Our brand sells ready-built first-person-view quadcopters online to pilots who fly long distances outdoors and sometimes carry a camera or a small load. They want to unpack a tested craft, strap on their own battery and fly. Most returns in this trade come from transport damage and from first crashes, so the buyer must be able to mend common damage at home with ordinary spares.

It flies in dry weather, 0 to 40 °C, and lands in dust and grass. It should sell for about 350 euros, so it may cost at most 160 to make. The maker is a metalworking and electronics firm. It cannot cut fibre laminates and has no machine for balancing fast rotors.

| Need | Target or limit |
|---|---|
| Yearly volume | 20,000 |
| Mass without battery | at most 550 g |
| Room, propellers turning, no battery | 490 × 410 mm, 120 mm high |
| Propellers | 7 inch, on 5 mm shafts with M5 nuts |
| Burst thrust | 25 N at each rotor |
| Battery | six cells, 22.2 V, up to 0.9 kg, XT60 plug |
| Cargo | up to 1.5 kg, on the pilot's straps |
| Spare motors | four M3 screws on a 19 mm circle |
| Flight boards | M3 on a 30.5 mm square |
| Camera | 19 mm wide, M2 side screws, set by hand from level to 45° up |
| Radio | 5.8 GHz video on an SMA antenna, 868/915 MHz control, 1 km in the open |
| Repair when an arm breaks | one hex key, no soldering, 15 minutes |
| Carton drop | 1 m, no repair needed |

**Design reasoning**

**What a burst does to the craft**

Four rotors at 25 N give 100 N. At the target mass, with a battery and no cargo, the craft weighs 1.45 kg and gets 69 N of thrust per kilogram, so the battery presses on its seat with 0.9 × 69 = 62 N; I take 65. With cargo the total is about 3 kg, and the cargo pulls with 1.5 × 33 = 50 N. Hovering then takes 30 N at the 640 g reached so far, under a third of the burst.

**Choices that fix the layout**

| Question | Chosen | Rejected, and why |
|---|---|---|
| Rotor spacing | 258 mm across, 190 fore and aft | A square at the 410 mm limit has 231 mm spacing. Seen from the lens, its discs begin 23° either side of the nose; here the clear view is 37° a side |
| Frame | Four separate arms between two plates | A one-piece cross is lighter in screws, but one bent arm scraps the frame |
| Frame material | Aluminium 7075-T6 | Carbon laminate would save about 189 × (1 − 1.55/2.81) = 85 g on arms and main plates, but the maker cannot cut it |
| Cutting the flat pieces | Blanking, six tools | Milling needs no press tools, but ten flat pieces a craft make 200,000 a year, and machine time on each works against the 160 euro aim |
| Blades | Three | Two of the same chord need a mean lift coefficient of about 1.2 for 25 N, close to stall; three need 0.8 |

The propellers sweep 179 mm, so front and rear tips clear by 11 mm.

**Arms that come out singly**

Each arm is 5 mm thick, 9.2 mm wide just inside the motor and 15 mm at the inner screw. Taken as a 12.5 mm wide bar, it lifts by 25 × 124³ / (3 × 71,700 × 130) = 1.7 mm at the motor. At 4 mm thick the four would save 24 g but lift 3.3 mm. The highest bending stress is at the outer root screw: 25 × 130 / (10.9 × 5²/6) = 72 MPa, far below the alloy's yield of about 500. The hole's edge sees about twice the 72, so repeated bursts swing it by ±72 MPa, under half the fatigue strength of about 160.

The root is clamped between lower plate and deck by two M3 screws. A cross-shaped key between the four roots sets their angles, and two dowels through it line up the plates. The board stack's screws fall on the arms' centrelines, so they start in the deck instead of passing through. An arm is flat and has no top or bottom, so one blank turned over serves all corners.

**Height for a tilting camera**

At 45° the lens, taken with a sharp rim, reaches 15.6 mm above the pivot and the body 9.9 mm below it: 25.5 mm in all. Over the deck there is only 24.5 mm under a plain top plate. So the deck stops behind the camera, and the lower plate alone runs forward, which gives 32 mm. The same height leaves 2 mm for a battery strap between the stack screws and the top plate.

Two 2 mm side plates leave a 22 mm bay. The 19 mm camera sits there between 1.5 mm nylon washers. Holding it takes about 0.0085 kg × 69 × 10 mm = 6 N mm; 40 N of clamp a side gives 2 × 40 × 0.2 × 2.3 = 37.

**From six cells to 25 N**

Each rotor is driven directly by an outrunner with a 28 mm stator, giving 7.3 mN m/A. At 42 A that is 0.31 N m, and at 21,500 rpm 698 W. An ideal 7-inch rotor needs 25^1.5 / √(2 × 1.225 × 0.0252) = 503 W for 25 N. The propeller must therefore reach 72% of ideal, which is high for this size and has to be proved on a thrust stand.

Two 6 × 12 × 4 ball bearings carry the shaft. The propeller's pull passes through a washer into the lower bearing and on to a step in the motor base. The propeller is clamped on the bell, so it needs no key.

At an assumed 2.1 mΩ each, the speed controller's transistors lose 4 × 2 × 2.1 mΩ × 42² = 30 W in a burst and 7 W at 20 A a motor. The open boards rely on moving air in flight, which is to be tested. Held at high current in still air, the speed controller would overheat. So it must sense its temperature beside the transistors, and from 90 °C the flight controller must lower the current limit of all four motors alike, to 20 A each at 110 °C and no lower; neither is in the model yet. Thrust and current both follow the square of the speed, so this floor leaves 100 × 20/42 = 48 N: 30 to hover with full cargo and 18 to steer with. Whether the cut-back comes in time, and whether the board stays cool enough at the floor, is to be tested at 40 °C. Full-cargo hover should draw about 42 A, an estimate to be tested, against the plug's nominal 60 A. Four motors at 42 A draw 168 A, for seconds only.

**Two antennas behind the battery**

A TPU holder slides over the two rearmost standoffs; it is soft so that the antennas can give way in a drop. It carries the control dipole low down and the video antenna leaning aft. Upright, that antenna would reach 122 mm; leaning, it stops at 105. The receiver sits under the holder, away from the video transmitter, whose case lies flat on the deck to spread its heat.

**Pieces, materials and processes**

| Pieces | Material | Process, and what it asks |
|---|---|---|
| Arms, key, lower, top and camera plates | 7075-T6 | Blanked, anodised; flat, with rounded corners |
| Deck | 6061-T6 | Blanked; soft enough for clinch nuts and studs |
| Standoffs | 6061-T6 | Turned, tapped at both ends |
| Motor base, bell | 7075-T6 | Turned, then milled |
| Flux ring | Mild steel S235 | Turned from tube |
| Motor shaft | Stainless 420 | Turned, hardened, ground |
| Propellers | Polycarbonate | Injection moulded, bore reamed |
| Tail holder | TPU | Injection moulded without slides; outer walls drafted |
| Battery pad | EPDM | Pressed in a mould |
| Boards | FR4 | Etched, placed and reflowed |

Wound stators, magnets, bearings, camera, transmitter, receiver, antennas, plugs and fasteners are bought.

**Wires**

Three 18 AWG wires lie on each arm under two 10 mm hook-and-loop straps, in the wash. A cable tie and a cloth wrap would need a cutter at every change of an arm. Two 12 AWG battery leads are tied to the tail holder, so that a tug on the plug doesn't reach the solder. The board plugs have 8, 5 and 4 ways, so no cable fits another's socket.

**Building and mending**

Motors, deck, boards, camera and tail are built as groups. The key stands in the lower plate, the arms go against it, the deck drops on the dowels, and eight screws go in from below. Standoffs, motors, transmitter and tail follow, then speed controller, soldering, flight controller and camera. The craft is tested before top plate, pad and propellers go on.

To change an arm, the owner opens its two straps by hand, takes out four motor screws and two arm screws, and slides it out. All six take a 2 mm key. The motor stays on its wires. Propellers and the video antenna change with a wrench; a new motor needs three solder joints.

**Check against the brief**

| Target | Verdict |
|---|---|
| 20,000 a year | To be tested: the processes suit it, but 80,000 glued rotors need balancing, which must be bought in |
| Cost 160 euros | Not costed, which must be done before the tools are ordered; blanking, one arm for four corners and bought modules serve it |
| Mass 550 g | Missed: about 640 g with bare boards (arms and main plates 189, motors and propellers 287, electronics, antennas and wires 97, the rest 68). Carbon parts cut elsewhere would still leave 640 − 85 = 555 g. The boards' components, still to be weighed, come on top. Can you accept the extra mass? |
| Room | Met without the cargo legs: 437 × 369 × 105 mm, of 490 × 410 × 120. Legs that lift it more than 120 − 105 = 15 mm break the height limit; does that limit also hold with cargo? |
| Propeller, motor, board and camera fits | Met: 5 mm shafts with M5 nuts, four M3 on a 19 mm circle, M3 on a 30.5 mm square, 19 mm camera on M2 side screws |
| Burst thrust 25 N | To be tested; little margin in power, so below 72% of ideal the propeller or motor must change |
| Battery | Met for plug, voltage and seat; the 65 N bends the top plate to about 70 MPa, perhaps twice that at a window's corner, against a yield of about 500 |
| Cargo 1.5 kg | Missed on the ground: without legs the craft cannot stand over its load. To be tested in flight |
| Camera 0 to 45° | Met; at least 0.4 mm to spare under a plain plate, and the nose is notched |
| Radio, 1 km | To be tested |
| Arm change | Met on tools: one 2 mm key turns all the screws, and the straps open by hand. No soldering; time to be tested |
| Carton drop | To be tested, once carton and padding are designed |
| Dry weather, 0 to 40 °C, dust, grass | To be tested; the blades turn 29 mm above the ground, so the legs' length must allow for grass too |

Two weak spots stay open. Aluminium arms keep a bend after a hard crash, so you must stock them as spares. There is no fuse, as is usual on such craft, because one that blew in flight would drop it; pulling the plug, once the radio's arming switch has stopped the motors, is the only hard isolation. Do you agree to that, or must we work out a fuse that carries 168 A yet opens on a short? A third weak spot must go. The craft stands on its screw heads, so it cannot stand normally with cargo underneath and may tip with the propellers turning. Removable legs must hold it level over the load; their length and mass have to be worked out.

The model that follows doesn't have the legs yet, and without them the craft can't be released. We need your answers on the mass, on the fuse and on the height with cargo before ordering the tools.

design.py (build123d, millimetres) builds the pieces and their assembly, and ends with product, the parts list, where each made piece names the folder of its shop programs. Its other words: bodies: what moves as one, the first standing still; joins: how the copies of a body hold; joints: a tree, each at 0 in the pose drawn; holds_by: the pair that keeps a setting, or hand, or load; cables: drawn only; order: each copy with the way it comes from, and how far; show: about six seconds of the product at work; in_place: wound, tied or threaded where it sits; carries: the load of its use; yearly: how many are made in a year; spec: the ratings, loads, sizes and flows of such a product; drives: what moves each axis; tools: tool points with their payload; balances: it walks, flies, swims or balances; tolerances: datums, sizes and fits that matter, by piece. Part 1 of 2:

FILE: design.py
"""7-inch FPV quadcopter: split-deck plate frame, four 2807 outrunners, speed controller and flight controller."""
import math
from functools import cache

from build123d import *


# ---- Layout: x to the right, y toward the nose ----
MOTOR_X, MOTOR_Y = 129, 95
ARM_ANGLE = 35  # from the cross axis
STACK = 30.5  # standard flight stack square, M3
POST_X, POST_OUTER_Y, POST_INNER_Y = 12.25, 70.5, 30
M2_CLEAR, M3_CLEAR, M3_CORE = 2.2, 3.2, 2.5

# ---- Frame ----
ALLOY, PLATE_ALLOY = "aluminium 7075-T6", "aluminium 6061-T6"
PLATE_T, ARM_T, TOP_T, PAD_T = 2.5, 5, 2, 2  # the pad holds the battery clear of the screw heads
CHEEK_X, CHEEK_T = 12, 2  # camera plates
BUTTON_H = 1.65  # the craft stands on its screw heads
LOWER_Z = BUTTON_H
ARM_Z = LOWER_Z + PLATE_T
DECK_Z = ARM_Z + ARM_T
DECK_TOP = DECK_Z + PLATE_T
LONG_POST = 32  # leaves room for a battery strap over the stack and over the rear bay
SHORT_POST = LONG_POST - ARM_T - PLATE_T
TOP_Z = ARM_Z + LONG_POST
PAD_Z = TOP_Z + TOP_T
POST_D, POST_THREAD, POST_DRILL, POST_CHAMFER, POST_MOUTH = 5, 7.5, 9.5, 0.3, 3.2
POST_KNURL = (1, 7)  # from each end: a grip against the driver
PRESS_NUT_HOLE, PRESS_NUT_H, WASHER_T = 4.2, 1.5, 0.5  # M3 clinch nut and washer
STACK_SCREW_D, STACK_SCREW_L = 3, 25  # flush-head clinch screws that start at the deck, so that an arm comes out after its own two screws

# Outlines are corners (x, y, radius); a symmetric one is given by its right half.
# An arm is drawn from its motor's axis, x toward the body.
ARM_HALF = [(-18.5, 3, 2.5), (-12, 4.5, 4), (-8.5, 12, 4), (0, 10, 6), (7.5, 12, 5), (15.5, 6.2, 16), (29, 4.5, 60)]
ARM_WAIST, ARM_TAPER = ARM_HALF[-1], 1.45  # degrees a side
ARM_SCREWS = (130, 148)  # from the motor's axis
MOTOR_PCD, MOTOR_RELIEF = 19, 7  # standard motor face, 4 x M3 on a 19 circle
KEY_W, KEY_LONG, KEY_SHORT, KEY_R, KEY_PLAY = 5, 14, 9, 3, 0.1  # cross between the arm roots
PIN_D, PIN_Y, PIN_PRESS, PIN_PLAY = 2.5, 10, 0.02, 0.1  # two dowels, pressed into reamed holes in the key, locate lower plate and deck

TAB_YS, TAB_L, TAB_PLAY, SLOT_RELIEF, TAB_RELIEF = (37.2, 62.3), 5.2, 0.2, 0.65, 0.8
TOP_WAIST = [(19.8, 21, 8), (19.8, 12, 10), (19, 8, 10), (19, -8, 8), (22.3, -15, 6), (21.5, -20.5, 6)]
TOP_HALF = [(0, 55.8, 8), (8.8, 65, 7), (9, 73.8, 3.1), (15.5, 73.8, 3.1), (15.5, 42, 40), (17.2, 26.5, 10), *TOP_WAIST, (17, -26, 8),
            (15.2, -36, 20), (15.2, -66, 20), (16, -74.8, 4), (7.5, -74.8, 3), (3.5, -66.8, 3.5)]
PAD_HALF = [(0, 35, 4), (6, 31, 6), (9, 26, 3), (17, 26, 4), *TOP_WAIST, (17.3, -25.7, 2), (11, -26.2, 2), (7.5, -30, 2.5), (15.2, -36.5, 2),
            (15.2, -66.5, 1.5), (9.5, -66.5, 2), (6, -71.5, 0.8), (3.5, -66.8, 3.5)]
CAMERA_WINDOW = [(3.5, 52, 3), (6, 53.3, 1), (8.3, 48.7, 1.5), (0, 36, 1.2)]
KITE_WINDOW = [(0, -17.8, 1.5), (5, -24.5, 3), (3.3, -35, 6), (0, -41.5, 1.2)]
SIDE_WINDOWS = [[(4.2, 26.5, 1), (11.3, 21, 1.5), (10.5, 16.5, 3), (4.2, 7.5, 1)],
                [(12.7, 11, 1), (12.7, -8, 3), (16.7, -15.5, 1.5), (11.5, -22, 1.5), (4.3, -13, 2), (4.3, 0.5, 2)],
                [(9.5, -35, 1), (9.5, -63, 1.5), (6, -63, 1.5), (4.2, -59, 2), (4.2, -46, 4)]]
STUD, STUD_PITCH, STUD_H = 1.1, 1.8, 0.3  # the pad's diamond grip

LOWER_HALF = [(16, 75.2, 4), (16, 43, 20), (22, 30.5, 6), (28.5, 22, 5), (25.5, 14.5, 4), (20.5, 9, 6), (20.5, -9, 6),
              (25.5, -14.5, 4), (28.5, -22, 4), (22, -26.5, 4)]
DECK_HALF = [(6, 22.5, 3), (12, 24.5, 4), (23, 26, 4), (28.5, 21.5, 4), (25.5, 14.5, 4), (20.5, 9, 6), (20.5, -9, 6), (25.5, -14.5, 4),
             (28.5, -22.5, 5), (18.5, -33, 8), (14, -44, 15), (14, -65, 6), (16, -68, 2), (16, -74.3, 3.5), (8, -74.3, 3), (5, -70, 3)]
LOWER_WINDOWS = [[(7, 37.5, 2), (7, 29.5, 2), (3, 26, 3), (3, 15.5, 2)], [(3.5, -15.5, 2), (9, -22, 1.5)]]  # lightening
DECK_WINDOWS = [[(5.5, -45, 2), (5.5, -62, 2)], [(3.5, -15.5, 2), (10, -20.5, 2), (10, -24, 2)]]  # lightening
WAIST_WINDOW = [(8, 0, 1.5), (16, 5.5, 1.5), (16, -5.5, 1.5)]  # between the arm roots, in both plates

# ---- Camera: 19 mm micro size, M2 each side ----
CAMERA_W, CAMERA_BACK, CAMERA_FRONT, LENS_D, LENS_RING, LENS_END = 19, 4.5, 4.5, 14.2, 7.5, 15
CAMERA_Y, CAMERA_Z, CAMERA_TILT = 57.5, ARM_Z + LONG_POST / 2, 15  # pivot and tilt
CAMERA_RANGE = (-52, 57)  # from the lower plate to the top plate; flown at 0 to 45
BAY = 2 * CHEEK_X - CHEEK_T
CHEEK_Y = (33.2, 67.3)  # the camera plates fill the room between the standoffs
CHEEK_WINDOW = [(37.2, 4, 2), (57, 4, 2), (49.5, LONG_POST / 2, 6), (57, LONG_POST - 4, 2), (37.2, LONG_POST - 4, 2)]

# ---- Motor 2807, heights from the arm's face; the inside ----
MOTOR_D, RING_WALL, AIR_GAP = 33.4, 1.4, 0.2  # the ring carries the magnets' flux below its knee
STATOR_D, STATOR_H, STATOR_Z, STATOR_BORE, SLOTS, POLES = 28, 7, 6, 14, 12, 14
STATOR_TOP = STATOR_Z + STATOR_H
RING_BORE, RING_Z, BELL_Z = MOTOR_D - 2 * RING_WALL, 5, 14.5
BEARING_BORE, BEARING_D, BEARING_W, BEARING_ZS = 6, 12, 4, (2.5, 9.5)  # MR126
TUBE_TOP = BEARING_ZS[1] + BEARING_W
SPACER_Z, SPACER_D, SPACER_BORE = BEARING_ZS[0] + BEARING_W, 7.5, 6.1  # between the inner rings, so that a push on the shaft reaches both bearings
BASE_D, BASE_T, BASE_SHOULDER, BASE_STEP, SCALLOP_R, SCALLOP_AT = 26, 3.5, 15.4, 8.2, 5, 13.6
BELL_WEB, BELL_RIM, BELL_TOP, BELL_SEAT_D, BELL_RECESS, BELL_EDGE = 15.5, 17.6, 19.5, 14, 28.8, 0.6
BELL_WINDOWS, BELL_WINDOW = 5, [(7.6, 1.7, 1.3), (13.1, 5.6, 1.3), (14.5, 0, 8)]
MAGNET_ARC, FINGER_H, FINGER_PLAY = 0.8 * 360 / POLES, 1.5, 0.2  # fingers on the bell's spigot space the magnets; play in degrees a side
PRESS, GLUE_GAP, LEAD_IN, END_FLOAT = 0.03, 0.04, 0.3, 0.1
SHAFT_FOOT = BEARING_ZS[0] - END_FLOAT  # the washer seats on the shaft and cannot jam the bearings
BEARING_SEAT, JOURNAL_D = BEARING_D - 0.01, BEARING_BORE - 0.01  # M7; g6, so that the rotor slides into its bearings by hand
SEAT_BAND = (-0.008, 0.01)  # 12 M7, about BEARING_SEAT
SHAFT_TOP, COLLAR_D, PROP_SHAFT_D, SHAFT_SEAT_TOP, SHAFT_THREAD_Z = 33.4, 7.4, 5, 19.2, 25  # M5 propeller shaft
SHAFT_HOLLOW, SHAFT_HOLLOW_DEPTH, SHAFT_TAP, SHAFT_DRILL = 2.2, 13, 7, 9

# ---- Propeller 7 x 4 x 3 ----
HUB_D, HUB_H, HUB_BORE, HUB_POCKET, HUB_POCKET_AT, HUB_POCKET_DEPTH = 13.8, 7, 5.03, 1.8, 4.7, 4.5  # the bore is reamed
HUB_DRAFT, HUB_MOUTH = 1.2, 0.4
BLADES, BLADE_CAMBER, ROOT_BLEND = 3, 0.035, 0.7
# The root is thick to its edges and lies in the line of the blade's pull, 450 N at 21,500 rpm: 40 MPa in the blend, 28 in the blade.
# radius, trailing edge, leading edge, height of mid-chord, blade angle, thickness, thickness at the edges
BLADE = [(3.6, -3.9, 4.6, 3.5, 6, 4.4, 3.8), (8, -4.2, 5.8, 3.6, 13, 3.8, 2.8), (14, -6, 8.2, 3.9, 21, 2.8, 1.3), (21, -7.6, 10, 4.3, 23.5, 2.2, 0.7),
         (30, -8.3, 11.4, 4.7, 22.5, 1.9, 0.6), (40, -8.1, 11.6, 4.4, 20, 1.7, 0.6), (55, -7.3, 10.5, 3.8, 16, 1.5, 0.6),
         (70, -6.1, 8.4, 3.6, 13, 1.4, 0.6), (79, -5.4, 6.7, 3.6, 11.6, 1.3, 0.6), (85, -4.9, 5.3, 3.6, 10.8, 1.2, 0.6), (88, -4.6, 3.9, 3.6, 10.4, 1.15, 0.6),
         (89.5, -4.1, 1.6, 3.5, 10.3, 1.1, 0.6)]
# name, side, end, sense (1 is anticlockwise from above), first blade, first bell window
ROTORS = [("front left", -1, 1, -1, 114.7, 48), ("front right", 1, 1, 1, 62, 63), ("rear right", 1, -1, -1, 49.3, 18), ("rear left", -1, -1, 1, 66, 0)]

# ---- Boards, on grommets on the four stack screws; heights ----
BOARD_T, BOARD_HOLE, NUT_H, GROMMET_D, GROMMET_THIN, GROMMET_THICK = 1.6, 4, 2.4, 6, 2.4, 4
GROMMET_H = GROMMET_THICK + BOARD_T + GROMMET_THIN
ESC_Z = DECK_TOP + GROMMET_THICK
FC_Z = ESC_Z + GROMMET_H
ESC_TOP, FC_TOP = ESC_Z + BOARD_T, FC_Z + BOARD_T
ESC_HALF = [(19.5, 21, 2.5), (19.5, 16.5, 1), (22.5, 14.5, 1), (22.5, -14.5, 1), (19.5, -16.5, 1), (19.5, -21, 2.5), (12, -21, 1), (10.6, -26.5, 1.5)]
PHASE_X, PHASE_YS, PHASE_HOLE = 20.2, (2.4, 7.1, 11.8), 1.5  # the holes take the stripped and tinned conductors
BATTERY_X, BATTERY_Y, BATTERY_HOLE = 6.8, -22.6, 3.3
CAP_PITCH, CAP_LEG_Y, CAP_HOLE = 5, -25, 0.9
ESC_SOCKET_Y, FC_SOCKET_Y = 20.5, 17.8  # mouths of the sockets, at the boards' edges
HARNESS_WAYS, TRANSMITTER_WAYS, RECEIVER_WAYS = 8, 5, 4  # no plug fits another's socket
SH_PITCH, SH_DEPTH, SH_H, SH_NOSE, SH_GRIP, SH_TIGHT = 1, 4.25, 2.9, 3, 2, 0.05  # JST SH, side entry; the plug holds by friction
FC_SIZE, FC_R, FC_PAD_PITCH, FC_PAD_ROWS = 37, 3, 2.65, (16.2, 12.9)

# ---- Rear bay and tail ----
CAP_D, CAP_L, CAP_LEAD_D, CAP_SLEEVE_D, CAP_Y, CAP_Z = 10, 20, 0.6, 1.2, -30, 25
VTX_W, VTX_L, VTX_Y, VTX_HOLES, VTX_SINK = 36.4, 33.4, -49.9, 20, 4  # 20 mm M2 mounting square
VTX_Z = DECK_TOP  # its case lies on the deck, which spreads its heat into the propellers' wash
MMCX_Y = -50.2
RECEIVER, RECEIVER_Y, RECEIVER_TIGHT = (18, 11, 3.5), -81, 0.5  # pressed into a pocket under the tail holder, clear of the transmitter's heat
RECEIVER_TOP = DECK_TOP + RECEIVER[2]
HOLDER_PLASTIC, HOLDER_DRAFT, SHUT_OFF, SLEEVE_DRAFT = "TPU", 1, 3, 0.6  # Shore 95 A; degrees
HOLDER_END, HOLDER_WALL, TRAY_H, STEP_H = -88.8, 2.5, 5, 12.5  # the sunk centre and the step ahead of it
STEP_Y, STEP_NOSE, POD_W, POD_CREST = (-76.6, -80), (17.6, -82.6), 14.6, -78.6  # the pod in the middle carries the video antenna
SLEEVE_D, SLEEVE_BORE = 7.4, POST_D - 0.1  # the sleeves stretch onto the standoffs
SLEEVE_SHORT = 0.2  # the top plate seats on the standoffs, not on the sleeves
SADDLE_Y, SADDLE_Z, SADDLE_T, ARCH_W, ARCH_END = -64.5, 28.5, 3.5, 15.6, -73.6  # the battery leads are tied to a tongue on an arch between the sleeves
EAR_X, EAR_W, EAR_H, EAR_END = 20.3, 3.7, 7, -96
FLANK = [(POST_X + 0.5, -72), (15.4, -72), (15.8, -75.5, 6), (EAR_X, -87.5, 6), (EAR_X, EAR_END, 0.8), (EAR_X - EAR_W, EAR_END, 0.8), (EAR_X - EAR_W, -87.8, 1.5),
         (13.5, -80.5, 3), (13.3, -75.5)]  # a cheek and its ear
FLANK_TOP = [(-70, 17), (-81, 17, 6), (-88.5, 12, 4), (-90.8, EAR_H, 1.5), (EAR_END - 1, EAR_H)]  # y, height
DIPOLE_Y, DIPOLE_Z, DIPOLE_L, DIPOLE_D, EAR_THROAT, EAR_MOUTH = -93, DECK_TOP + 4, 147, 1.7, 1.1, 2
EAR_SEAT = DIPOLE_D - 0.1  # the jaws stay sprung on the wire
TRAY_POCKET = [(10.6, -76, 0.6), (13.4, -76, 0.6), (16.4, -86.6, 0.6), (10.6, -86.6, 0.6)]  # keeps the walls even
LEAD_WAY_W, LEAD_WAY_H = 3, 5.8  # for the dipole's lead
MAST_Y, MAST_Z, MAST_ANGLE, MAST_L = -83.5, 25, 49.5, 97
SMA_D, SMA_AF, SMA_PITCH, SMA_NUT, SMA_OUT, SMA_COUPLING = 6.35, 8, 25.4 / 36, 1.7, 7.5, (2.5, 10.5)  # SMA bulkhead, 1/4-36
SMA_FLANGE, SMA_HOLE, SMA_CHANNEL, CHANNEL_END = 1.5, 6.5, SMA_AF + 0.4, -86  # the pod's walls keep the jack's hexagon from turning
PLUG_AT, PLUG_WAY, PLUG_ACROSS = (-2.9, -94, 53), (-0.18, -0.66, 0.73), (1, -0.05, 0.2)
PLUG_W, PLUG_T, PLUG_L, PLUG_COVER, PLUG_PINS = 15.8, 8.2, 16, 10, 7.2  # XT60
PLUG_TONGUE, PLUG_TONGUE_R = 1.4, 5

# ---- Wiring on the arms ----
PHASE_D, BATTERY_D, SIGNAL_D = 2.2, 4.7, 0.9  # 18, 12 and 28 AWG silicone wire; the phase wires lie in the propellers' wash
WIRE_PITCH, WIRE_Z = 2.3, 1.6
SHRINK_SPAN, TIE_W, TIE_T = (12.5, 29), 2.5, 0.9
OUTER_STRAP, INNER_STRAP, STRAP_T = (34, 44), (108, 118), 0.8  # thin hook-and-loop, drawn as one layer without its overlap

UP = (Align.CENTER, Align.CENTER, Align.MIN)
DOWN = (Align.CENTER, Align.CENTER, Align.MAX)
QUADRANTS = [(side, end) for _, side, end, *_ in ROTORS]
STACK_POINTS = [(side * STACK / 2, end * STACK / 2) for side, end in QUADRANTS]
FRONT_POSTS = [(side * POST_X, y) for y in (POST_OUTER_Y, POST_INNER_Y) for side in (-1, 1)]
REAR_POSTS = [(x, -y) for x, y in FRONT_POSTS]
VTX_POINTS = [(side * VTX_HOLES / 2, VTX_Y + end * VTX_HOLES / 2) for side, end in QUADRANTS]
PIN_POINTS = [(0, end * PIN_Y) for end in (-1, 1)]


def polar(radius, degrees):
    return radius * math.cos(math.radians(degrees)), radius * math.sin(math.radians(degrees))


def on_arm(along, across=0, side=1, end=1):
    """A point given from the motor's axis, along the arm toward the body and across it toward the waist."""
    (ax, ay), (cx, cy) = polar(along, ARM_ANGLE + 180), polar(across, ARM_ANGLE - 90)
    return side * (MOTOR_X + ax + cx), end * (MOTOR_Y + ay + cy)


def in_arm(x, y):
    """The same point of the front right arm, the other way round."""
    v = Vector(x - MOTOR_X, y - MOTOR_Y).rotate(Axis.Z, 180 - ARM_ANGLE)
    return v.X, v.Y


def arm_half_width(along):
    return ARM_WAIST[1] + (along - ARM_WAIST[0]) * math.tan(math.radians(ARM_TAPER))


ARM_SCREW_POINTS = [on_arm(along, 0, side, end) for along in ARM_SCREWS for side, end in QUADRANTS]
MOTOR_SCREW_POINTS = [polar(MOTOR_PCD / 2, 45 + 90 * k) for k in range(4)]


def outline(corners, plane=Plane.XY):
    """The face inside corners (x, y, radius), made of lines and tangent arcs."""
    points, turns = [Vector(*c[:2]) for c in corners], []
    for k, (point, corner) in enumerate(zip(points, corners)):
        back, on = (points[k - 1] - point).normalized(), (points[(k + 1) % len(points)] - point).normalized()
        radius, half = corner[2] if len(corner) > 2 else 0, math.radians(back.get_angle(on)) / 2
        run = radius / math.tan(half)
        crown = point + (back + on).normalized() * (radius / math.sin(half) - radius) if radius else point
        turns.append((point + back * run, crown, point + on * run))
    edges = []
    for k, (start, crown, end) in enumerate(turns):
        if (start - turns[k - 1][2]).dot(points[k] - points[k - 1]) <= 0:
            raise ValueError(f"the radii at {corners[k - 1]} and {corners[k]} overlap")
        edges.append(Edge.make_line(turns[k - 1][2], start))
        if (end - start).length > 1e-6:
            edges.append(Edge.make_three_point_arc(start, crown, end))
    face = Face(Wire(edges))
    return plane * (face if face.normal_at().Z > 0 else -face)


def mirrored(corners):
    return [(-x, *rest) for x, *rest in corners[::-1]]


def both_sides(half):
    return half + mirrored([c for c in half if c[0]])


def both_flanks(half):
    return half + [(x, -y, *rest) for x, y, *rest in half[::-1] if y]


def section(points):
    """The half section (radius, z) of a turned piece."""
    return outline(points, Plane.XZ)


def drilled(d, mouth, depth):
    """Half section of a blind hole with its drill point; a negative depth goes down."""
    point = math.copysign(d / 2 / math.tan(math.radians(59)), depth)
    return section([(0, mouth), (d / 2, mouth), (d / 2, mouth + depth), (0, mouth + depth + point)])


@cache
def tab_slots():
    """Slots for the camera plates' tabs, with a relief in each corner."""
    w, l = CHEEK_T + TAB_PLAY, TAB_L + TAB_PLAY
    with BuildSketch() as slots:
        with Locations(*[(side * CHEEK_X, y) for side in (-1, 1) for y in TAB_YS]):
            Rectangle(w, l)
            with GridLocations(w, l - 2 * SLOT_RELIEF, 2, 2):
                Circle(SLOT_RELIEF)
    return slots.sketch


def lightening(halves):
    return [*(outline(both_sides(half)) for half in halves), outline(WAIST_WINDOW), outline(mirrored(WAIST_WINDOW))]


def pad_windows():
    return [outline(both_sides(KITE_WINDOW)), *(outline(c) for window in SIDE_WINDOWS for c in (window, mirrored(window)))]


# ================= Frame =================

@cache
def make_arm():
    """One arm serves all four corners: two of them lie upside down."""
    flank = lambda sign: Axis((*on_arm(ARM_WAIST[0], sign * ARM_WAIST[1]), 0), (*polar(1, ARM_ANGLE + 180 + sign * ARM_TAPER), 0))
    seat = KEY_W / 2 + KEY_PLAY
    waist_side = flank(1).intersect(Plane.XZ.offset(-seat))
    nose_side = flank(-1).intersect(Plane.YZ.offset(seat))
    root = [(*in_arm(waist_side.X, seat), 2), (*in_arm(seat, seat), KEY_R), (*in_arm(seat, nose_side.Y), 2)]
    with BuildPart() as arm:
        extrude(outline(ARM_HALF + root + [(x, -y, r) for x, y, r in ARM_HALF[::-1]]), ARM_T)
        with Locations(*MOTOR_SCREW_POINTS, *[(along, 0) for along in ARM_SCREWS]):
            Hole(M3_CLEAR / 2)
        Hole(MOTOR_RELIEF / 2)
    return arm.part


@cache
def make_arm_key():
    w = KEY_W / 2
    half = [(w, KEY_LONG, 1), (w, w, KEY_R), (KEY_SHORT, w, 1), (KEY_SHORT, -w, 1), (w, -w, KEY_R), (w, -KEY_LONG, 1)]
    with BuildPart() as key:
        extrude(outline(both_sides(half)), ARM_T)
        with Locations(*PIN_POINTS):
            Hole((PIN_D - PIN_PRESS) / 2)
    return key.part


@cache
def make_lower_plate():
    with BuildPart() as plate:
        extrude(outline(both_sides(LOWER_HALF)), PLATE_T)
        extrude(tab_slots(), PLATE_T, mode=Mode.SUBTRACT)
        extrude(lightening(LOWER_WINDOWS), PLATE_T, mode=Mode.SUBTRACT)
        with Locations(*FRONT_POSTS, *ARM_SCREW_POINTS):
            Hole(M3_CLEAR / 2)
        with Locations(*PIN_POINTS):
            Hole((PIN_D + PIN_PLAY) / 2)
    return plate.part


@cache
def make_deck():
    with BuildPart() as deck:
        extrude(outline(both_sides(DECK_HALF)), PLATE_T)
        extrude(lightening(DECK_WINDOWS), PLATE_T, mode=Mode.SUBTRACT)
        for points, d in ((REAR_POSTS, M3_CLEAR), (VTX_POINTS, M2_CLEAR), (PIN_POINTS, PIN_D + PIN_PLAY), (ARM_SCREW_POINTS, PRESS_NUT_HOLE), (STACK_POINTS, STACK_SCREW_D)):
            with Locations(*points):
                Hole(d / 2)
    return deck.part


@cache
def make_top_plate():
    with BuildPart() as plate:
        extrude(outline(both_sides(TOP_HALF)), TOP_T)
        extrude([outline(both_sides(CAMERA_WINDOW)), *pad_windows()], TOP_T, mode=Mode.SUBTRACT)
        extrude(tab_slots(), TOP_T, mode=Mode.SUBTRACT)
        with Locations(*FRONT_POSTS, *REAR_POSTS):
            Hole(M3_CLEAR / 2)
    return plate.part


@cache
def make_camera_plate():
    """Drawn flat: x runs along the craft, y up from the lower plate."""
    (rear, front), mid = CHEEK_Y, LONG_POST / 2
    edge = lambda y, out: [c for t in TAB_YS for c in ((t - TAB_L / 2, y, 0), (t - TAB_L / 2, y + out, 0.4), (t + TAB_L / 2, y + out, 0.4), (t + TAB_L / 2, y, 0))]
    corners = [(rear, 0, 0.5), *edge(0, -PLATE_T), (front, 0, 0.5), (front, 6, 4), (front - 3, mid, 12), (front, LONG_POST - 6, 4),
               (front, LONG_POST, 0.5), *edge(LONG_POST, TOP_T)[::-1], (rear, LONG_POST, 0.5)]
    with BuildPart() as plate:
        extrude(outline(corners), CHEEK_T)
        extrude(outline(CHEEK_WINDOW), CHEEK_T, mode=Mode.SUBTRACT)
        # reliefs let the shoulders seat beside each tab
        with Locations(*[(t + way * TAB_L / 2, y) for t in TAB_YS for way in (-1, 1) for y in (-TAB_RELIEF, LONG_POST + TAB_RELIEF)]):
            Hole(TAB_RELIEF)
        with Locations((CAMERA_Y, mid)):
            Hole(M2_CLEAR / 2)
    return plate.part


def standoff(length):
    with BuildPart() as post:
        Cylinder(POST_D / 2, length, align=UP)
        chamfer(post.edges().filter_by(GeomType.CIRCLE), POST_CHAMFER)
        for mouth, way in ((0, 1), (length, -1)):
            revolve(drilled(M3_CORE, mouth, way * POST_DRILL), mode=Mode.SUBTRACT)
            with Locations((0, 0, mouth + way * POST_THREAD / 2)):
                Cylinder(3 / 2, POST_THREAD, mode=Mode.SUBTRACT)
            revolve(section([(0, mouth), (POST_MOUTH / 2, mouth), (0, mouth + way * POST_MOUTH / 2)]), mode=Mode.SUBTRACT)
    return post.part


@cache
def make_long_standoff():
    return standoff(LONG_POST)


@cache
def make_short_standoff():
    return standoff(SHORT_POST)


@cache
def make_battery_pad():
    face = outline(both_sides(PAD_HALF)).cut(*pad_windows()).face()
    rim, step = Compound(face.edges()), STUD_PITCH / math.sqrt(2)
    grid = [Vector(i * step, j * step) for i in range(20) for j in range(-60, 30) if (i + j) % 2 == 0]
    right = [(p.X, p.Y) for p in grid if face.is_inside(p) and rim.distance_to(p) > 0.75 * STUD]
    with BuildPart(mode=Mode.PRIVATE) as stud:
        Box(STUD, STUD, STUD_H, rotation=(0, 0, 45), align=UP)
    with BuildPart() as pad:
        extrude(face, PAD_T)
        add([Pos(x, y, PAD_T) * stud.part for x, y in both_sides(right)], clean=False)
    return pad.part


MAST = Plane((0, MAST_Y, MAST_Z), x_dir=(1, 0, 0), z_dir=(0, *polar(1, 180 - MAST_ANGLE)))
HOLDER_MAST = Plane(MAST.origin - (0, 0, DECK_TOP), MAST.x_dir, MAST.z_dir)


def footprint(corners):
    """The face that a drafted wall rises from; its corners are given clockwise."""
    return outline(corners[::-1])


def oblong(width, front, rear):
    return footprint(both_sides([(width / 2, front), (width / 2, rear)]))


@cache
def holder_outside():
    """The tail holder before it is cored out from below; z = 0 is the deck."""
    post, saddle_top, seat = -POST_OUTER_Y, SADDLE_Z - DECK_TOP, DIPOLE_Z - DECK_TOP
    sleeve_h, crest = SHORT_POST - SLEEVE_SHORT, MAST_Z - DECK_TOP + (POD_CREST - MAST_Y) / math.tan(math.radians(MAST_ANGLE))
    lip, tongue = SADDLE_Y + 2.2, BATTERY_D - 0.2
    saddle = [(tongue + 1.5, lip + 1.2), (tongue + 1.5, lip), (tongue, lip), (tongue, post + 1.5), (POST_X - 1, post + 1.5), (POST_X - 1, post - 1.5)]
    step = [(POST_X + 2.5, STEP_Y[0]), (POST_X + 2.5, STEP_Y[1]), (STEP_NOSE[0] / 2, STEP_Y[1]), (STEP_NOSE[0] / 2, STEP_NOSE[1])]
    tray = [(POST_X, post), (POST_X + 2.5, STEP_Y[0]), (EAR_X - EAR_W / 2, HOLDER_END)]
    with BuildPart(mode=Mode.PRIVATE) as cheek:
        extrude(footprint(FLANK), sleeve_h, taper=HOLDER_DRAFT)
        extrude(outline([*FLANK_TOP, (FLANK_TOP[-1][0], SHORT_POST), (FLANK_TOP[0][0], SHORT_POST)], Plane.YZ), EAR_X + 1, both=True, mode=Mode.SUBTRACT)
        with BuildSketch(Plane.YZ):  # the dipole's wire snaps in from above
            with Locations((DIPOLE_Y, seat)):
                Circle(EAR_SEAT / 2)
            add(outline([(DIPOLE_Y + y, z) for y, z in both_sides([(EAR_THROAT / 2, seat), (EAR_MOUTH / 2, EAR_H + 0.5)])]))
        extrude(amount=EAR_X + 1, both=True, mode=Mode.SUBTRACT)
    with BuildPart() as body:
        extrude(oblong(POD_W, STEP_Y[0], HOLDER_END), crest, taper=SHUT_OFF)
        extrude(footprint(both_sides(step)), STEP_H, taper=SHUT_OFF)
        split(bisect_by=HOLDER_MAST, keep=Keep.BOTTOM)
        extrude(footprint(both_sides(tray)), TRAY_H, taper=SHUT_OFF)
        extrude(outline(both_sides(saddle), Plane.XY.offset(saddle_top)), -saddle_top, taper=-SHUT_OFF)
        add([cheek.part, cheek.part.mirror(Plane.YZ)])
        with Locations(*REAR_POSTS[:2]):
            Cone(SLEEVE_D / 2, SLEEVE_D / 2 - sleeve_h * math.tan(math.radians(SLEEVE_DRAFT)), sleeve_h, align=UP)
    return body.part


@cache
def make_tail_holder():
    """Slides over the rear standoffs. Two narrow cheeks stand beside a sunk centre and end in the dipole's ears."""
    with BuildPart(mode=Mode.PRIVATE) as channel:
        extrude(oblong(SMA_CHANNEL, ARCH_END + 0.5, CHANNEL_END), SHORT_POST, taper=SLEEVE_DRAFT)
        split(bisect_by=HOLDER_MAST.offset(-HOLDER_WALL), keep=Keep.BOTTOM)
    outside = holder_outside()
    with BuildPart() as holder:
        add(outside)
        add(channel.part, mode=Mode.SUBTRACT)
        extrude(oblong(ARCH_W, SADDLE_Y + 6, ARCH_END), SADDLE_Z - SADDLE_T - DECK_TOP, taper=HOLDER_DRAFT, mode=Mode.SUBTRACT)
        extrude(oblong(LEAD_WAY_W, CHANNEL_END + 1, HOLDER_END - 1), LEAD_WAY_H, taper=HOLDER_DRAFT, mode=Mode.SUBTRACT)
        extrude([footprint(TRAY_POCKET), footprint(mirrored(TRAY_POCKET))], RECEIVER[2], taper=HOLDER_DRAFT, mode=Mode.SUBTRACT)
        with Locations((0, RECEIVER_Y)):
            Box(RECEIVER[0] - RECEIVER_TIGHT, RECEIVER[1] - RECEIVER_TIGHT, RECEIVER[2], align=UP, mode=Mode.SUBTRACT)
        with Locations(*REAR_POSTS[:2]):
            Hole(SLEEVE_BORE / 2)
            Cone(SLEEVE_BORE / 2 + LEAD_IN, SLEEVE_BORE / 2, 2 * LEAD_IN, align=UP, mode=Mode.SUBTRACT)
        with Locations(HOLDER_MAST):
            Cylinder(SMA_HOLE / 2, HOLDER_WALL, align=DOWN, mode=Mode.SUBTRACT)
    return holder.part


# ================= Motor =================

@cache
def make_motor_base():
    tube, seat, step, c = (STATOR_BORE - GLUE_GAP) / 2, BEARING_SEAT / 2, BASE_STEP / 2, LEAD_IN
    lower, upper = BEARING_ZS[0] + BEARING_W, BEARING_ZS[1]
    with BuildPart() as base:
        revolve(section([(seat + c, 0), (BASE_D / 2, 0), (BASE_D / 2, BASE_T), (BASE_SHOULDER / 2, BASE_T), (BASE_SHOULDER / 2, STATOR_Z), (tube, STATOR_Z),
                         (tube, TUBE_TOP - c), (tube - c, TUBE_TOP), (seat + c, TUBE_TOP), (seat, TUBE_TOP - c), (seat, upper), (step, upper),
                         (step, lower), (seat, lower), (seat, c)]))
        with PolarLocations(SCALLOP_AT, 4):  # air and the leads pass between the four feet
            Cylinder(SCALLOP_R, BASE_T, align=UP, mode=Mode.SUBTRACT)
        with Locations(*MOTOR_SCREW_POINTS):
            Cylinder(3 / 2, BASE_T, align=UP, mode=Mode.SUBTRACT)
    return base.part


MAGNET_POCKET = both_flanks([polar(radius, MAGNET_ARC / 2 + FINGER_PLAY) for radius in (BELL_RECESS / 2 - 2, MOTOR_D / 2 + 3)])  # open on both sides of the spigot


@cache
def make_bell():
    rim, spigot, bore, foot, c = MOTOR_D / 2, (RING_BORE - GLUE_GAP) / 2, BEARING_BORE / 2, STATOR_TOP - FINGER_H, LEAD_IN
    with BuildPart() as bell:
        revolve(section([(bore + c, BELL_WEB), (BELL_RECESS / 2, BELL_WEB), (BELL_RECESS / 2, foot), (spigot - c, foot), (spigot, foot + c),
                         (spigot, BELL_Z), (rim, BELL_Z), (rim, BELL_RIM - BELL_EDGE), (rim - BELL_EDGE, BELL_RIM), (BELL_SEAT_D / 2, BELL_TOP),
                         (bore, BELL_TOP), (bore, BELL_WEB + c)]))
        with BuildSketch(Plane.XY.offset(foot)):
            with PolarLocations(0, POLES):
                add(outline(MAGNET_POCKET))
        extrude(amount=FINGER_H, mode=Mode.SUBTRACT)
        with BuildSketch(Plane.XY.offset(BELL_WEB)):
            with PolarLocations(0, BELL_WINDOWS):
                add(outline(both_flanks(BELL_WINDOW)))
        extrude(amount=BELL_TOP - BELL_WEB, mode=Mode.SUBTRACT)
    return bell.part


@cache
def make_flux_ring():
    with BuildPart() as ring:
        with Locations((0, 0, RING_Z)):
            Cylinder(MOTOR_D / 2, BELL_Z - RING_Z, align=UP)
            Hole(RING_BORE / 2)
        chamfer(ring.edges().filter_by(GeomType.CIRCLE).group_by(Edge.radius)[0], LEAD_IN)
    return ring.part


@cache
def make_motor_shaft():
    journal, seat, tip, foot, c = JOURNAL_D / 2, (BEARING_BORE + PRESS) / 2, PROP_SHAFT_D / 2, SHAFT_FOOT, LEAD_IN
    with BuildPart() as shaft:
        revolve(section([(0, foot), (journal - c, foot), (journal, foot + c), (journal, TUBE_TOP), (COLLAR_D / 2, TUBE_TOP), (COLLAR_D / 2, BELL_WEB),
                         (seat, BELL_WEB), (seat, SHAFT_SEAT_TOP - c), (seat - c, SHAFT_SEAT_TOP), (tip, SHAFT_SEAT_TOP), (tip, SHAFT_TOP - 0.5),
                         (tip - 0.5, SHAFT_TOP), (0, SHAFT_TOP)]))
        revolve(drilled(SHAFT_HOLLOW, SHAFT_TOP, -SHAFT_HOLLOW_DEPTH), mode=Mode.SUBTRACT)
        revolve(drilled(M3_CORE, foot, SHAFT_DRILL), mode=Mode.SUBTRACT)
        with Locations((0, 0, foot)):
            Cylinder(3 / 2, SHAFT_TAP, align=UP, mode=Mode.SUBTRACT)
    return shaft.part


YOKE_R, TOOTH_W, SHOE_R, COIL_OVER = 8.5, 2.6, 13.2, 1.6  # teeth and yoke carry the magnets' flux unsaturated


@cache
def make_stator_core():
    with BuildPart() as core:
        with BuildSketch(Plane.XY.offset(STATOR_Z)):
            Circle(STATOR_D / 2)
            Circle(SHOE_R, mode=Mode.SUBTRACT)
            with PolarLocations(SHOE_R, SLOTS, start_angle=180 / SLOTS):
                Rectangle(3, 1.4, mode=Mode.SUBTRACT)
            with PolarLocations((YOKE_R + SHOE_R) / 2, SLOTS):
                Rectangle(SHOE_R - YOKE_R + 0.6, TOOTH_W)
            Circle(YOKE_R)
            Circle(STATOR_BORE / 2, mode=Mode.SUBTRACT)
        extrude(amount=STATOR_H)
    return core.part


@cache
def make_winding():
    """Twelve coils, their links under the core, and the splice from which the three leads leave."""
    inner, outer, height = YOKE_R + 0.3, SHOE_R - 0.5, STATOR_H + 2 * COIL_OVER
    with BuildPart(mode=Mode.PRIVATE) as coil:
        for radius, width in ((inner, 4.2), (outer, 5.8)):
            with BuildSketch(Plane.YZ.offset(radius)):
                with Locations((0, STATOR_Z + STATOR_H / 2)):
                    RectangleRounded(width, height, 1.8)
        loft()
        with Locations((outer, 0, STATOR_Z)):
            Box(2 * outer, TOOTH_W, STATOR_H, align=UP, mode=Mode.SUBTRACT)
    with BuildPart() as winding:
        with PolarLocations(0, SLOTS):
            add(coil.part)
        revolve(section([(9.2, STATOR_Z - 1.9), (10.6, STATOR_Z - 1.9), (10.6, STATOR_Z - 0.6), (9.2, STATOR_Z - 0.6)]))
        extrude(outline([(10.3, -3.3), (SHRINK_SPAN[0], -3.5), (SHRINK_SPAN[0], 3.5), (10.3, 3.3)], Plane.XY.offset(0.4)), STATOR_Z - 1.3)
    return winding.part


@cache
def make_lead_sleeve():
    with BuildPart() as sleeve:
        with BuildSketch(Plane.YZ.offset(SHRINK_SPAN[0])):
            with Locations((0, WIRE_Z)):
                SlotOverall(2 * WIRE_PITCH + 2 * WIRE_Z, 2 * WIRE_Z)
                SlotOverall(3 * WIRE_PITCH + 0.1, WIRE_PITCH + 0.1, mode=Mode.SUBTRACT)
        extrude(amount=SHRINK_SPAN[1] - SHRINK_SPAN[0])
    return sleeve.part


@cache
def make_magnet():
    inner, outer = STATOR_D / 2 + AIR_GAP, (RING_BORE - GLUE_GAP) / 2
    with BuildPart() as magnet:
        revolve(section([(inner, STATOR_Z), (outer, STATOR_Z), (outer, STATOR_TOP), (inner, STATOR_TOP)]), revolution_arc=MAGNET_ARC)
    return magnet.part


def tube(outer, bore, length):
    with BuildPart() as part:
        Cylinder(outer / 2, length, align=UP)
        Hole(bore / 2)
    return part.part


@cache
def make_bearing_outer():
    return tube(BEARING_D, 7.7, BEARING_W)


@cache
def make_bearing_inner():
    return tube(7.6, BEARING_BORE, BEARING_W)


# ================= Propellers =================

def blade_point(row, t, lift, sense):
    """A point of a blade section, t from trailing (0) to leading edge (1); lift 1 is the upper face, -1 the lower, 0 the camber line."""
    radius, trailing, leading, height, angle, thick, edge = row
    chord = leading - trailing
    swell = max(6.75 * t * t * (1 - t), 0) ** 0.7  # thickest a third behind the leading edge
    camber = height + (t - 0.5) * chord * math.tan(math.radians(angle)) + BLADE_CAMBER * chord * 4 * t * (1 - t)
    return Vector(radius, sense * (trailing + t * chord), camber + lift * (edge + (thick - edge) * swell) / 2)


CHORD_STEPS = (0, 0.15, 0.35, 0.55, 0.72, 0.85, 0.95, 1)


def blade_section(row, sense):
    upper, lower = ([blade_point(row, t, lift, sense) for t in CHORD_STEPS] for lift in (1, -1))
    curve = lambda points: Edge.make_spline(points, parameters=list(CHORD_STEPS))
    return Face(Wire([curve(upper), Edge.make_line(upper[-1], lower[-1]), curve(lower), Edge.make_line(lower[0], upper[0])]))


def propeller(sense):
    with BuildPart(mode=Mode.PRIVATE) as blade:
        loft([blade_section(row, sense) for row in BLADE])
    with BuildPart() as prop:
        Cone(HUB_D / 2, HUB_D / 2 - HUB_H * math.tan(math.radians(HUB_DRAFT)), HUB_H, rotation=(0, 0, 180 / BLADES), align=UP)
        with PolarLocations(0, BLADES):
            add(blade.part)
        fillet(prop.edges(Select.NEW), ROOT_BLEND)
        Hole(HUB_BORE / 2)
        Cone(HUB_BORE / 2 + HUB_MOUTH, HUB_BORE / 2, HUB_MOUTH, align=UP, mode=Mode.SUBTRACT)
        with Locations((0, 0, HUB_H)):
            with PolarLocations(HUB_POCKET_AT, 2 * BLADES, start_angle=45 * sense):
                Cone(HUB_POCKET / 2 - 0.08, HUB_POCKET / 2, HUB_POCKET_DEPTH, align=DOWN, mode=Mode.SUBTRACT)
    return prop.part


@cache
def make_propeller_ccw():
    return propeller(1)


@cache
def make_propeller_cw():
    return propeller(-1)


# ================= Boards =================

PHASE_POINTS = [(side * PHASE_X, end * y) for side, end in QUADRANTS for y in PHASE_YS]
BATTERY_POINTS = [(side * BATTERY_X, BATTERY_Y) for side in (-1, 1)]


@cache
def make_speed_controller():
    with BuildPart() as board:
        extrude(outline(both_sides(ESC_HALF)), BOARD_T)
        for points, d in ((STACK_POINTS, BOARD_HOLE), (PHASE_POINTS, PHASE_HOLE), (BATTERY_POINTS, BATTERY_HOLE),
                          ([(s * CAP_PITCH / 2, CAP_LEG_Y) for s in (-1, 1)], CAP_HOLE)):
            with Locations(*points):
                Hole(d / 2)
    return board.part


@cache
def make_flight_controller():
    with BuildPart() as board:
        with BuildSketch():
            RectangleRounded(FC_SIZE, FC_SIZE, FC_R)
        extrude(amount=BOARD_T)
        with Locations(*STACK_POINTS):
            Hole(BOARD_HOLE / 2)
    return board.part


# ================= Bought units =================

@cache
def make_grommet():
    r, waist, top = GROMMET_D / 2, BOARD_HOLE / 2, GROMMET_THICK + BOARD_T
    with BuildPart() as grommet:
        revolve(section([(1.5, 0), (r, 0, 0.5), (r, GROMMET_THICK), (waist, GROMMET_THICK), (waist, top), (r, top), (r, GROMMET_H, 0.5), (1.5, GROMMET_H)]))
    return grommet.part


@cache
def make_capacitor():
    """Lies behind the stack; its sleeved legs, 12 long, slope down into the speed controller."""
    with BuildPart() as capacitor:
        with Locations(Plane.XZ.offset(-CAP_Y).location * Pos(0, CAP_Z)):
            Cylinder(CAP_D / 2, CAP_L, align=UP)
        fillet(capacitor.edges().filter_by(GeomType.CIRCLE), 0.8)
        for x in (-CAP_PITCH / 2, CAP_PITCH / 2):
            with BuildLine():
                FilletPolyline((x, CAP_LEG_Y, ESC_TOP), (x, CAP_LEG_Y, ESC_TOP + 1.5), (x, CAP_Y + 1.5, CAP_Z), (x, CAP_Y - 1, CAP_Z), radius=1.5)
            with BuildSketch(Plane.XY.offset(ESC_TOP)):
                with Locations((x, CAP_LEG_Y)):
                    Circle(CAP_SLEEVE_D / 2)
            sweep()
            with Locations((x, CAP_LEG_Y, ESC_TOP)):
                Cylinder(CAP_LEAD_D / 2, BOARD_T + 0.5, align=DOWN)
    return capacitor.part


@cache
def solder_joint(hole, wire):
    """A wire's tinned end in its plated hole, and the fillet over it; z = 0 is the board's top."""
    r, high = wire / 2 + 0.55, wire + 0.3
    with BuildPart() as joint:
        revolve(section([(0, -BOARD_T), (hole / 2, -BOARD_T), (hole / 2, 0), (r, 0), (r, high, r - 0.2), (0, high)]))
    return joint.part


@cache
def plug_nose(ways, tight=0):
    """What enters an SH socket, with the ribs that key it; y = 0 is the mouth, z = 0 the board."""
    w = (ways * SH_PITCH + tight) / 2
    with BuildPart() as nose:
        extrude(outline(both_sides([(w + 0.5, 0.5), (w + 0.5, 1.2), (w + 0.1, 1.2), (w + 0.1, SH_H - 0.5)]), Plane.XZ), SH_NOSE, dir=(0, -1, 0))
    return nose.part


@cache
def socket(ways):
    nose = plug_nose(ways)
    with BuildPart() as part:
        Box(ways * SH_PITCH + 2, SH_DEPTH, SH_H, align=(Align.CENTER, Align.MAX, Align.MIN))
        add(nose, mode=Mode.SUBTRACT)
    return part.part


@cache
def socket_plug(ways):
    nose = plug_nose(ways, SH_TIGHT)
    with BuildPart() as part:
        with Locations((0, 0, SH_H / 2)):
            Box(ways * SH_PITCH + 2, SH_GRIP, SH_H - 0.2, align=(Align.CENTER, Align.MIN, Align.CENTER))
        add(nose)
    return part.part


@cache
def make_camera():
    """Drawn about its pivot, looking along +y."""
    with BuildPart() as camera:
        with BuildSketch(Plane.XZ.offset(CAMERA_BACK)):
            RectangleRounded(CAMERA_W, CAMERA_W, 2)
        extrude(amount=-CAMERA_BACK - CAMERA_FRONT)
        with BuildSketch(Plane.XZ.offset(-CAMERA_FRONT)):  # knurled focus ring
            Circle(LENS_D / 2 + 0.3)
            with PolarLocations(LENS_D / 2 + 0.3, 36):
                Rectangle(0.6, 0.5, mode=Mode.SUBTRACT)
        extrude(amount=CAMERA_FRONT - LENS_RING)
        revolve(outline([(0, LENS_RING), (6, LENS_RING), (LENS_D / 2, LENS_RING + 2.5), (LENS_D / 2, LENS_END, 0.5), (4.5, LENS_END), (4.5, LENS_END - 0.38),
                         (5, LENS_END - 0.58), (5, LENS_END - 1.5), (0, LENS_END - 1.5)]), Axis.Y)
        for side in (-1, 1):
            with Locations(Plane.YZ.offset(side * (CAMERA_W / 2 - 2.5))):
                Cylinder(1, 5, mode=Mode.SUBTRACT)
    return camera.part


@cache
def make_lens():
    with BuildPart() as lens:
        with BuildSketch():
            with BuildLine():
                Polyline((0, LENS_END + 0.4), (0, LENS_END - 1.5), (5, LENS_END - 1.5), (5, LENS_END - 0.6))
                RadiusArc((5, LENS_END - 0.6), (0, LENS_END + 0.4), -13)
            make_face()
        revolve(axis=Axis.Y)
    return lens.part


CAMERA_PLUG = (-3.8, -CAMERA_BACK - 5, 6.5)  # middle of the face that the wires leave


@cache
def make_camera_plug():
    with BuildPart() as plug:
        with Locations(CAMERA_PLUG):
            Box(8.4, 5, 3.4, align=(Align.CENTER, Align.MIN, Align.CENTER))
            with GridLocations(1.25, 0, 6, 1):
                Box(0.9, 1.6, 1, mode=Mode.SUBTRACT)
        with Locations((CAMERA_PLUG[0] + 4.2, -CAMERA_BACK, CAMERA_PLUG[2])):  # the three menu contacts beside it
            Box(5.8, 0.3, 2, align=(Align.MIN, Align.MAX, Align.CENTER))
            with Locations((3.2, 0)), GridLocations(1.9, 0, 3, 1):
                Box(1.4, 1.3, 2, align=(Align.CENTER, Align.MAX, Align.CENTER))
    return plug.part


@cache
def make_transmitter():
    with BuildPart() as unit:
        with BuildSketch():
            RectangleRounded(VTX_W, VTX_L, 2.5)
            with GridLocations(STACK + 1.5, STACK - 1.5, 2, 2):
                Circle(1.4, mode=Mode.SUBTRACT)
        extrude(amount=BOARD_T)
        with Locations((0, 0, BOARD_T)):
            Box(27, 26, VTX_SINK, align=UP)
        with Locations((0, 0, BOARD_T + VTX_SINK)):
            with GridLocations(2.4, 0, 7, 1):
                Box(1.2, 26, 2, align=DOWN, mode=Mode.SUBTRACT)
        with Locations((-VTX_W / 2, MMCX_Y - VTX_Y, BOARD_T)):  # MMCX socket
            Box(4.7, 4, 3, align=(Align.MIN, Align.CENTER, Align.MIN))
        with Locations(Plane.YZ.offset(-VTX_W / 2).location * Pos(MMCX_Y - VTX_Y, BOARD_T + 1.5)):
            Cylinder(1.2, 3, align=UP, mode=Mode.SUBTRACT)
        with GridLocations(VTX_HOLES, VTX_HOLES, 2, 2):
            Cylinder(1, 4, align=UP, mode=Mode.SUBTRACT)
    return unit.part


MMCX_AT = (-VTX_W / 2 - 3.4, MMCX_Y, VTX_Z + BOARD_T + 1.5)


@cache
def make_mmcx_plug():
    with BuildPart() as plug:
        Box(3.6, 4, 3.6)
        with Locations(Plane.YZ):
            Cylinder(1.2, 6.2, align=UP)
    return plug.part


@cache
def make_mmcx_boot():
    with BuildPart() as boot:
        revolve(outline([(0, -2), (1.7, -2), (1.7, -10, 1), (1.1, -11.5), (0, -11.5)]), Axis.Y)
    return boot.part


@cache
def make_sma_jack():
    """Angled bulkhead jack; z = 0 is the outer face of the wall that it passes."""
    with BuildPart() as jack:
        with BuildSketch(Plane.XY.offset(-HOLDER_WALL)):
            RegularPolygon(SMA_AF / 2, 6, major_radius=False, rotation=30)
        extrude(amount=-SMA_FLANGE)
        with Locations((0, 0, -HOLDER_WALL)):
            Cylinder(SMA_D / 2, HOLDER_WALL + SMA_OUT, align=UP)
            Cylinder(2.2, 5.5, align=DOWN)
        with Locations(Plane.XZ.location * Pos(0, -HOLDER_WALL - 3.8)):
            Cylinder(1.3, 5, align=DOWN)
    return jack.part

@cache
def make_video_antenna():
    (mouth, boot), neck, cap = SMA_COUPLING, MAST_L - 27.5, MAST_L - 17.5
    with BuildPart() as antenna:
        revolve(section([(0, boot), (3.2, boot), (3.2, boot + 5), (1.8, boot + 9), (1.8, neck), (4.9, neck, 1.5), (4.9, cap), (9.6, cap, 1), (9.5, MAST_L, 0.5), (0, MAST_L)]))
        with BuildSketch(Plane.XY.offset(mouth)):
            RegularPolygon(SMA_AF / 2, 6, major_radius=False)
        extrude(amount=boot - mouth)
        Cylinder(SMA_D / 2, SMA_OUT, align=UP, mode=Mode.SUBTRACT)  # it tightens on the jack's face
        revolve(section([(8.1, MAST_L - 0.4), (8.5, MAST_L - 0.4), (8.5, MAST_L), (8.1, MAST_L)]), mode=Mode.SUBTRACT)  # seam of the cap's lid
    return antenna.part


@cache
def make_dipole():
    tip, r = DIPOLE_L / 2, DIPOLE_D / 2
    half = [(tip, 1.5, 1.2), (tip - 15.5, 1.5, 0.4), (tip - 15.5, r), (14.2, r), (14.2, 2.1, 0.6), (12, 2.1), (8, 3)]
    with BuildPart() as dipole:
        revolve(outline([(tip, 0), *both_sides(half), (-tip, 0)]), Axis.X)
        with Locations(Plane.XZ):
            Cylinder(1.1, 4, align=DOWN)
    return dipole.part


@cache
def make_receiver():
    with BuildPart() as receiver:
        Box(*RECEIVER, align=DOWN)
        fillet(receiver.edges().filter_by(Axis.X), 0.8)
    return receiver.part


def plug_face(shrink, z):
    """The keyed outline of an XT60."""
    w, t = PLUG_W / 2 - shrink, PLUG_T / 2 - shrink
    return outline([(w, t, 0.5), (-w + 2.4, t, 1), (-w, t - 2.4, 1), (-w, 2.4 - t, 1), (-w + 2.4, -t, 1), (w, -t, 0.5)], Plane.XY.offset(z))


@cache
def plug_tongue():
    """The arch of the body that reaches into the cover."""
    with BuildPart() as tongue:
        with Locations(Plane.XZ.location * Pos(0, PLUG_COVER - PLUG_TONGUE + PLUG_TONGUE_R)):
            Cylinder(PLUG_TONGUE_R, PLUG_T)
        split(bisect_by=Plane.XY.offset(PLUG_COVER), keep=Keep.BOTTOM)
    return tongue.part


@cache
def make_plug_body():
    tongue = plug_tongue()
    with BuildPart() as body:
        extrude(plug_face(0, PLUG_COVER), PLUG_L)
        extrude(plug_face(-0.3, PLUG_COVER), 1.5)
        add(tongue)
        extrude(plug_face(0.7, PLUG_COVER + PLUG_L / 2), PLUG_L / 2, mode=Mode.SUBTRACT)
    return body.part


@cache
def make_plug_cover():
    tongue = plug_tongue()
    with BuildPart() as cover:
        extrude(plug_face(0, 3), PLUG_COVER - 3)
        loft([plug_face(1.2, 0), plug_face(0, 3)])
        add(tongue, mode=Mode.SUBTRACT)
        with Locations((0, 0, 4)), GridLocations(0, PLUG_T, 1, 2):  # finger grooves
            Box(PLUG_W - 6, 0.6, 0.8, mode=Mode.SUBTRACT)
        with GridLocations(BATTERY_D + 1, 0, 2, 1):
            Cylinder(BATTERY_D / 2 + 0.1, 4, align=UP, mode=Mode.SUBTRACT)
    return cover.part


@cache
def make_plug_pin():
    with BuildPart() as pin:
        Cylinder(1.75, 7, align=UP)
        fillet(pin.edges().sort_by(Axis.Z)[-1], 0.8)
        with Locations((0, 0, 2)):
            with PolarLocations(0, 2, angular_range=180):
                Box(4, 0.4, 5, align=UP, mode=Mode.SUBTRACT)
    return pin.part


def band(along, grow):
    """The section round an arm and its three wires, grown by the thickness of what is wound on it."""
    w, top = arm_half_width(along) + 0.05 + grow, WIRE_Z + WIRE_PITCH / 2 + grow
    return outline(both_sides([(1.5 * WIRE_PITCH + 0.4 * grow, top, 0.5 + grow), (w, 0.4 * grow, grow), (w, -ARM_T - grow, grow)]), Plane.YZ.offset(along))


@cache
def make_lead_tie():
    """Round both battery leads and the tail holder's tongue."""
    ring = lambda grow: outline(both_sides([(BATTERY_D + grow, SADDLE_Z - SADDLE_T - grow, grow), (BATTERY_D + grow, SADDLE_Z + BATTERY_D + grow, BATTERY_D / 2 + grow)]),
                                Plane.XZ.offset(-SADDLE_Y))
    with BuildPart() as tie:
        extrude(ring(TIE_T), TIE_W / 2, both=True)
        with Locations((BATTERY_D + 2.3, SADDLE_Y, SADDLE_Z - 1)):
            Box(3.4, 3.8, 4)
        extrude(ring(0), TIE_W / 2, both=True, mode=Mode.SUBTRACT)
    return tie.part


@cache
def arm_strap(span):
    """Wound round an arm and its wires; opens by hand, so that an arm is changed without a cutter."""
    with BuildPart() as strap:
        loft([band(along, STRAP_T) for along in span])
        loft([band(along, 0) for along in span], mode=Mode.SUBTRACT)
    return strap.part


# ================= Standard parts =================

@cache
def button_screw(length):
    """ISO 7380 M3."""
    with BuildPart() as screw:
        with BuildSketch(Plane.XZ):
            with BuildLine():
                Polyline((1.2, BUTTON_H), (0, BUTTON_H), (0, -length), (1.15, -length), (1.5, 0.35 - length), (1.5, 0), (2.85, 0), (2.85, 0.25))
                RadiusArc((2.85, 0.25), (1.2, BUTTON_H), -3.2)
            make_face()
        revolve()
        with BuildSketch(Plane.XY.offset(BUTTON_H)):
            RegularPolygon(1, 6, major_radius=False)
        extrude(amount=-1.1, mode=Mode.SUBTRACT)
    return screw.part


@cache
def cap_screw(length):
    """ISO 4762 M2."""
    with BuildPart() as screw:
        revolve(section([(0, -length), (0.75, -length), (1, 0.25 - length), (1, 0), (1.9, 0), (1.9, 1.8), (1.75, 2), (0, 2)]))
        with BuildSketch(Plane.XY.offset(2)):
            RegularPolygon(0.75, 6, major_radius=False)
        extrude(amount=-1.1, mode=Mode.SUBTRACT)
    return screw.part


@cache
def nut(d, flats, height, collar=0, flange=0):
    with BuildPart() as part:
        with BuildSketch():
            RegularPolygon(flats / 2, 6, major_radius=False)
        extrude(amount=height)
        if collar:
            revolve(section([(0, height), (0.47 * flats, height), (0.47 * flats, height + collar, 0.7), (0, height + collar)]))
        if flange:
            revolve(section([(0, 0), (flange / 2, 0), (flange / 2, 0.8), (flats / 2 - 0.2, 1.7), (0, 1.7)]))
        Hole(d / 2)
    return part.part


@cache
def make_press_nut():
    with BuildPart() as part:
        Cylinder(3.15, PRESS_NUT_H, align=UP)
        Cylinder(PRESS_NUT_HOLE / 2, 0.9, align=DOWN)
        Hole(3 / 2)
    return part.part


@cache
def pin(d, length, foot, tip):
    """A dowel or a clinch screw, with the chamfers at its two ends."""
    r = d / 2
    with BuildPart() as part:
        revolve(section([(0, 0), (r - foot, 0), *[(r, foot)] * bool(foot), (r, length - tip), (r - tip, length), (0, length)]))
    return part.part


# ================= Places =================

FLIP = Rot(180, 0, 0)
MOTORS = [Pos(side * MOTOR_X, end * MOTOR_Y, DECK_Z) * Rot(0, 0, math.degrees(math.atan2(*(-end * polar(1, ARM_ANGLE)[1], -side * polar(1, ARM_ANGLE)[0]))))
          for side, end in QUADRANTS]  # on the arm's face, x toward the body
BELLS = [Pos(place.position) * Rot(0, 0, rotor[5]) for place, rotor in zip(MOTORS, ROTORS)]
HUBS = [Pos(place.position) * Pos(0, 0, BELL_TOP) * Rot(0, 0, rotor[4]) for place, rotor in zip(MOTORS, ROTORS)]
CAMERA = Pos(0, CAMERA_Y, CAMERA_Z) * Rot(CAMERA_TILT, 0, 0)
PLUG = Plane(PLUG_AT, x_dir=Vector(PLUG_ACROSS).project_to_plane(Plane((0, 0, 0), z_dir=PLUG_WAY)), z_dir=PLUG_WAY).location
SIDEWAYS = {side: Pos(0, CAMERA_Y, CAMERA_Z) * Rot(0, side * 90, 0) for side in (-1, 1)}  # along the camera's pivot
UNDER, AFT = Rot(0, 180, 0), Rot(0, 0, 180)
HARNESS_SOCKETS = [Pos(0, ESC_SOCKET_Y, ESC_TOP), Pos(0, FC_SOCKET_Y, FC_Z) * UNDER]
TRANSMITTER_SOCKET, RECEIVER_SOCKET = Pos(0, -FC_SOCKET_Y, FC_TOP) * AFT, Pos(0, -FC_SOCKET_Y, FC_Z) * AFT * UNDER

if __name__ == "__main__":
    washer, camera_washer = tube(7, M3_CLEAR, WASHER_T), tube(7, M2_CLEAR, (BAY - CAMERA_W) / 2)
    assembly = Compound(children=[
        Pos(0, 0, LOWER_Z) * make_lower_plate(),  # Lower plate-1
        *[place * (Pos(0, 0, -ARM_T) if side == end else FLIP) * make_arm() for place, (side, end) in zip(MOTORS, QUADRANTS)],  # Arm
        Pos(0, 0, ARM_Z) * make_arm_key(),  # Arm key-1
        *[Pos(x, y, LOWER_Z) * pin(PIN_D, DECK_TOP - LOWER_Z, 0.25, 0.25) for x, y in PIN_POINTS],  # Key pin
        Pos(0, 0, DECK_Z) * make_deck(),  # Deck-1
        *[Pos(x, y, DECK_TOP) * make_press_nut() for x, y in ARM_SCREW_POINTS],  # Press nut
        *[Pos(x, y, LOWER_Z) * FLIP * button_screw(12) for x, y in ARM_SCREW_POINTS],  # Arm screw
        *[Pos(x, y, ARM_Z) * make_long_standoff() for x, y in FRONT_POSTS],  # Long standoff
        *[Pos(x, y, DECK_TOP) * make_short_standoff() for x, y in REAR_POSTS],  # Short standoff
        *[Pos(x, y, LOWER_Z if y > 0 else DECK_Z) * FLIP * button_screw(8) for x, y in FRONT_POSTS + REAR_POSTS],  # Standoff screw
        *[Pos(side * CHEEK_X - CHEEK_T / 2, 0, ARM_Z) * Plane.YZ.location * make_camera_plate() for side in (-1, 1)],  # Camera plate
        Pos(0, 0, TOP_Z) * make_top_plate(),  # Top plate-1
        *[Pos(x, y, PAD_Z) * button_screw(8) for x, y in FRONT_POSTS + REAR_POSTS],  # Top screw
        Pos(0, 0, PAD_Z) * make_battery_pad(),  # Battery pad-1
        *[place * make_motor_base() for place in MOTORS],  # Motor base
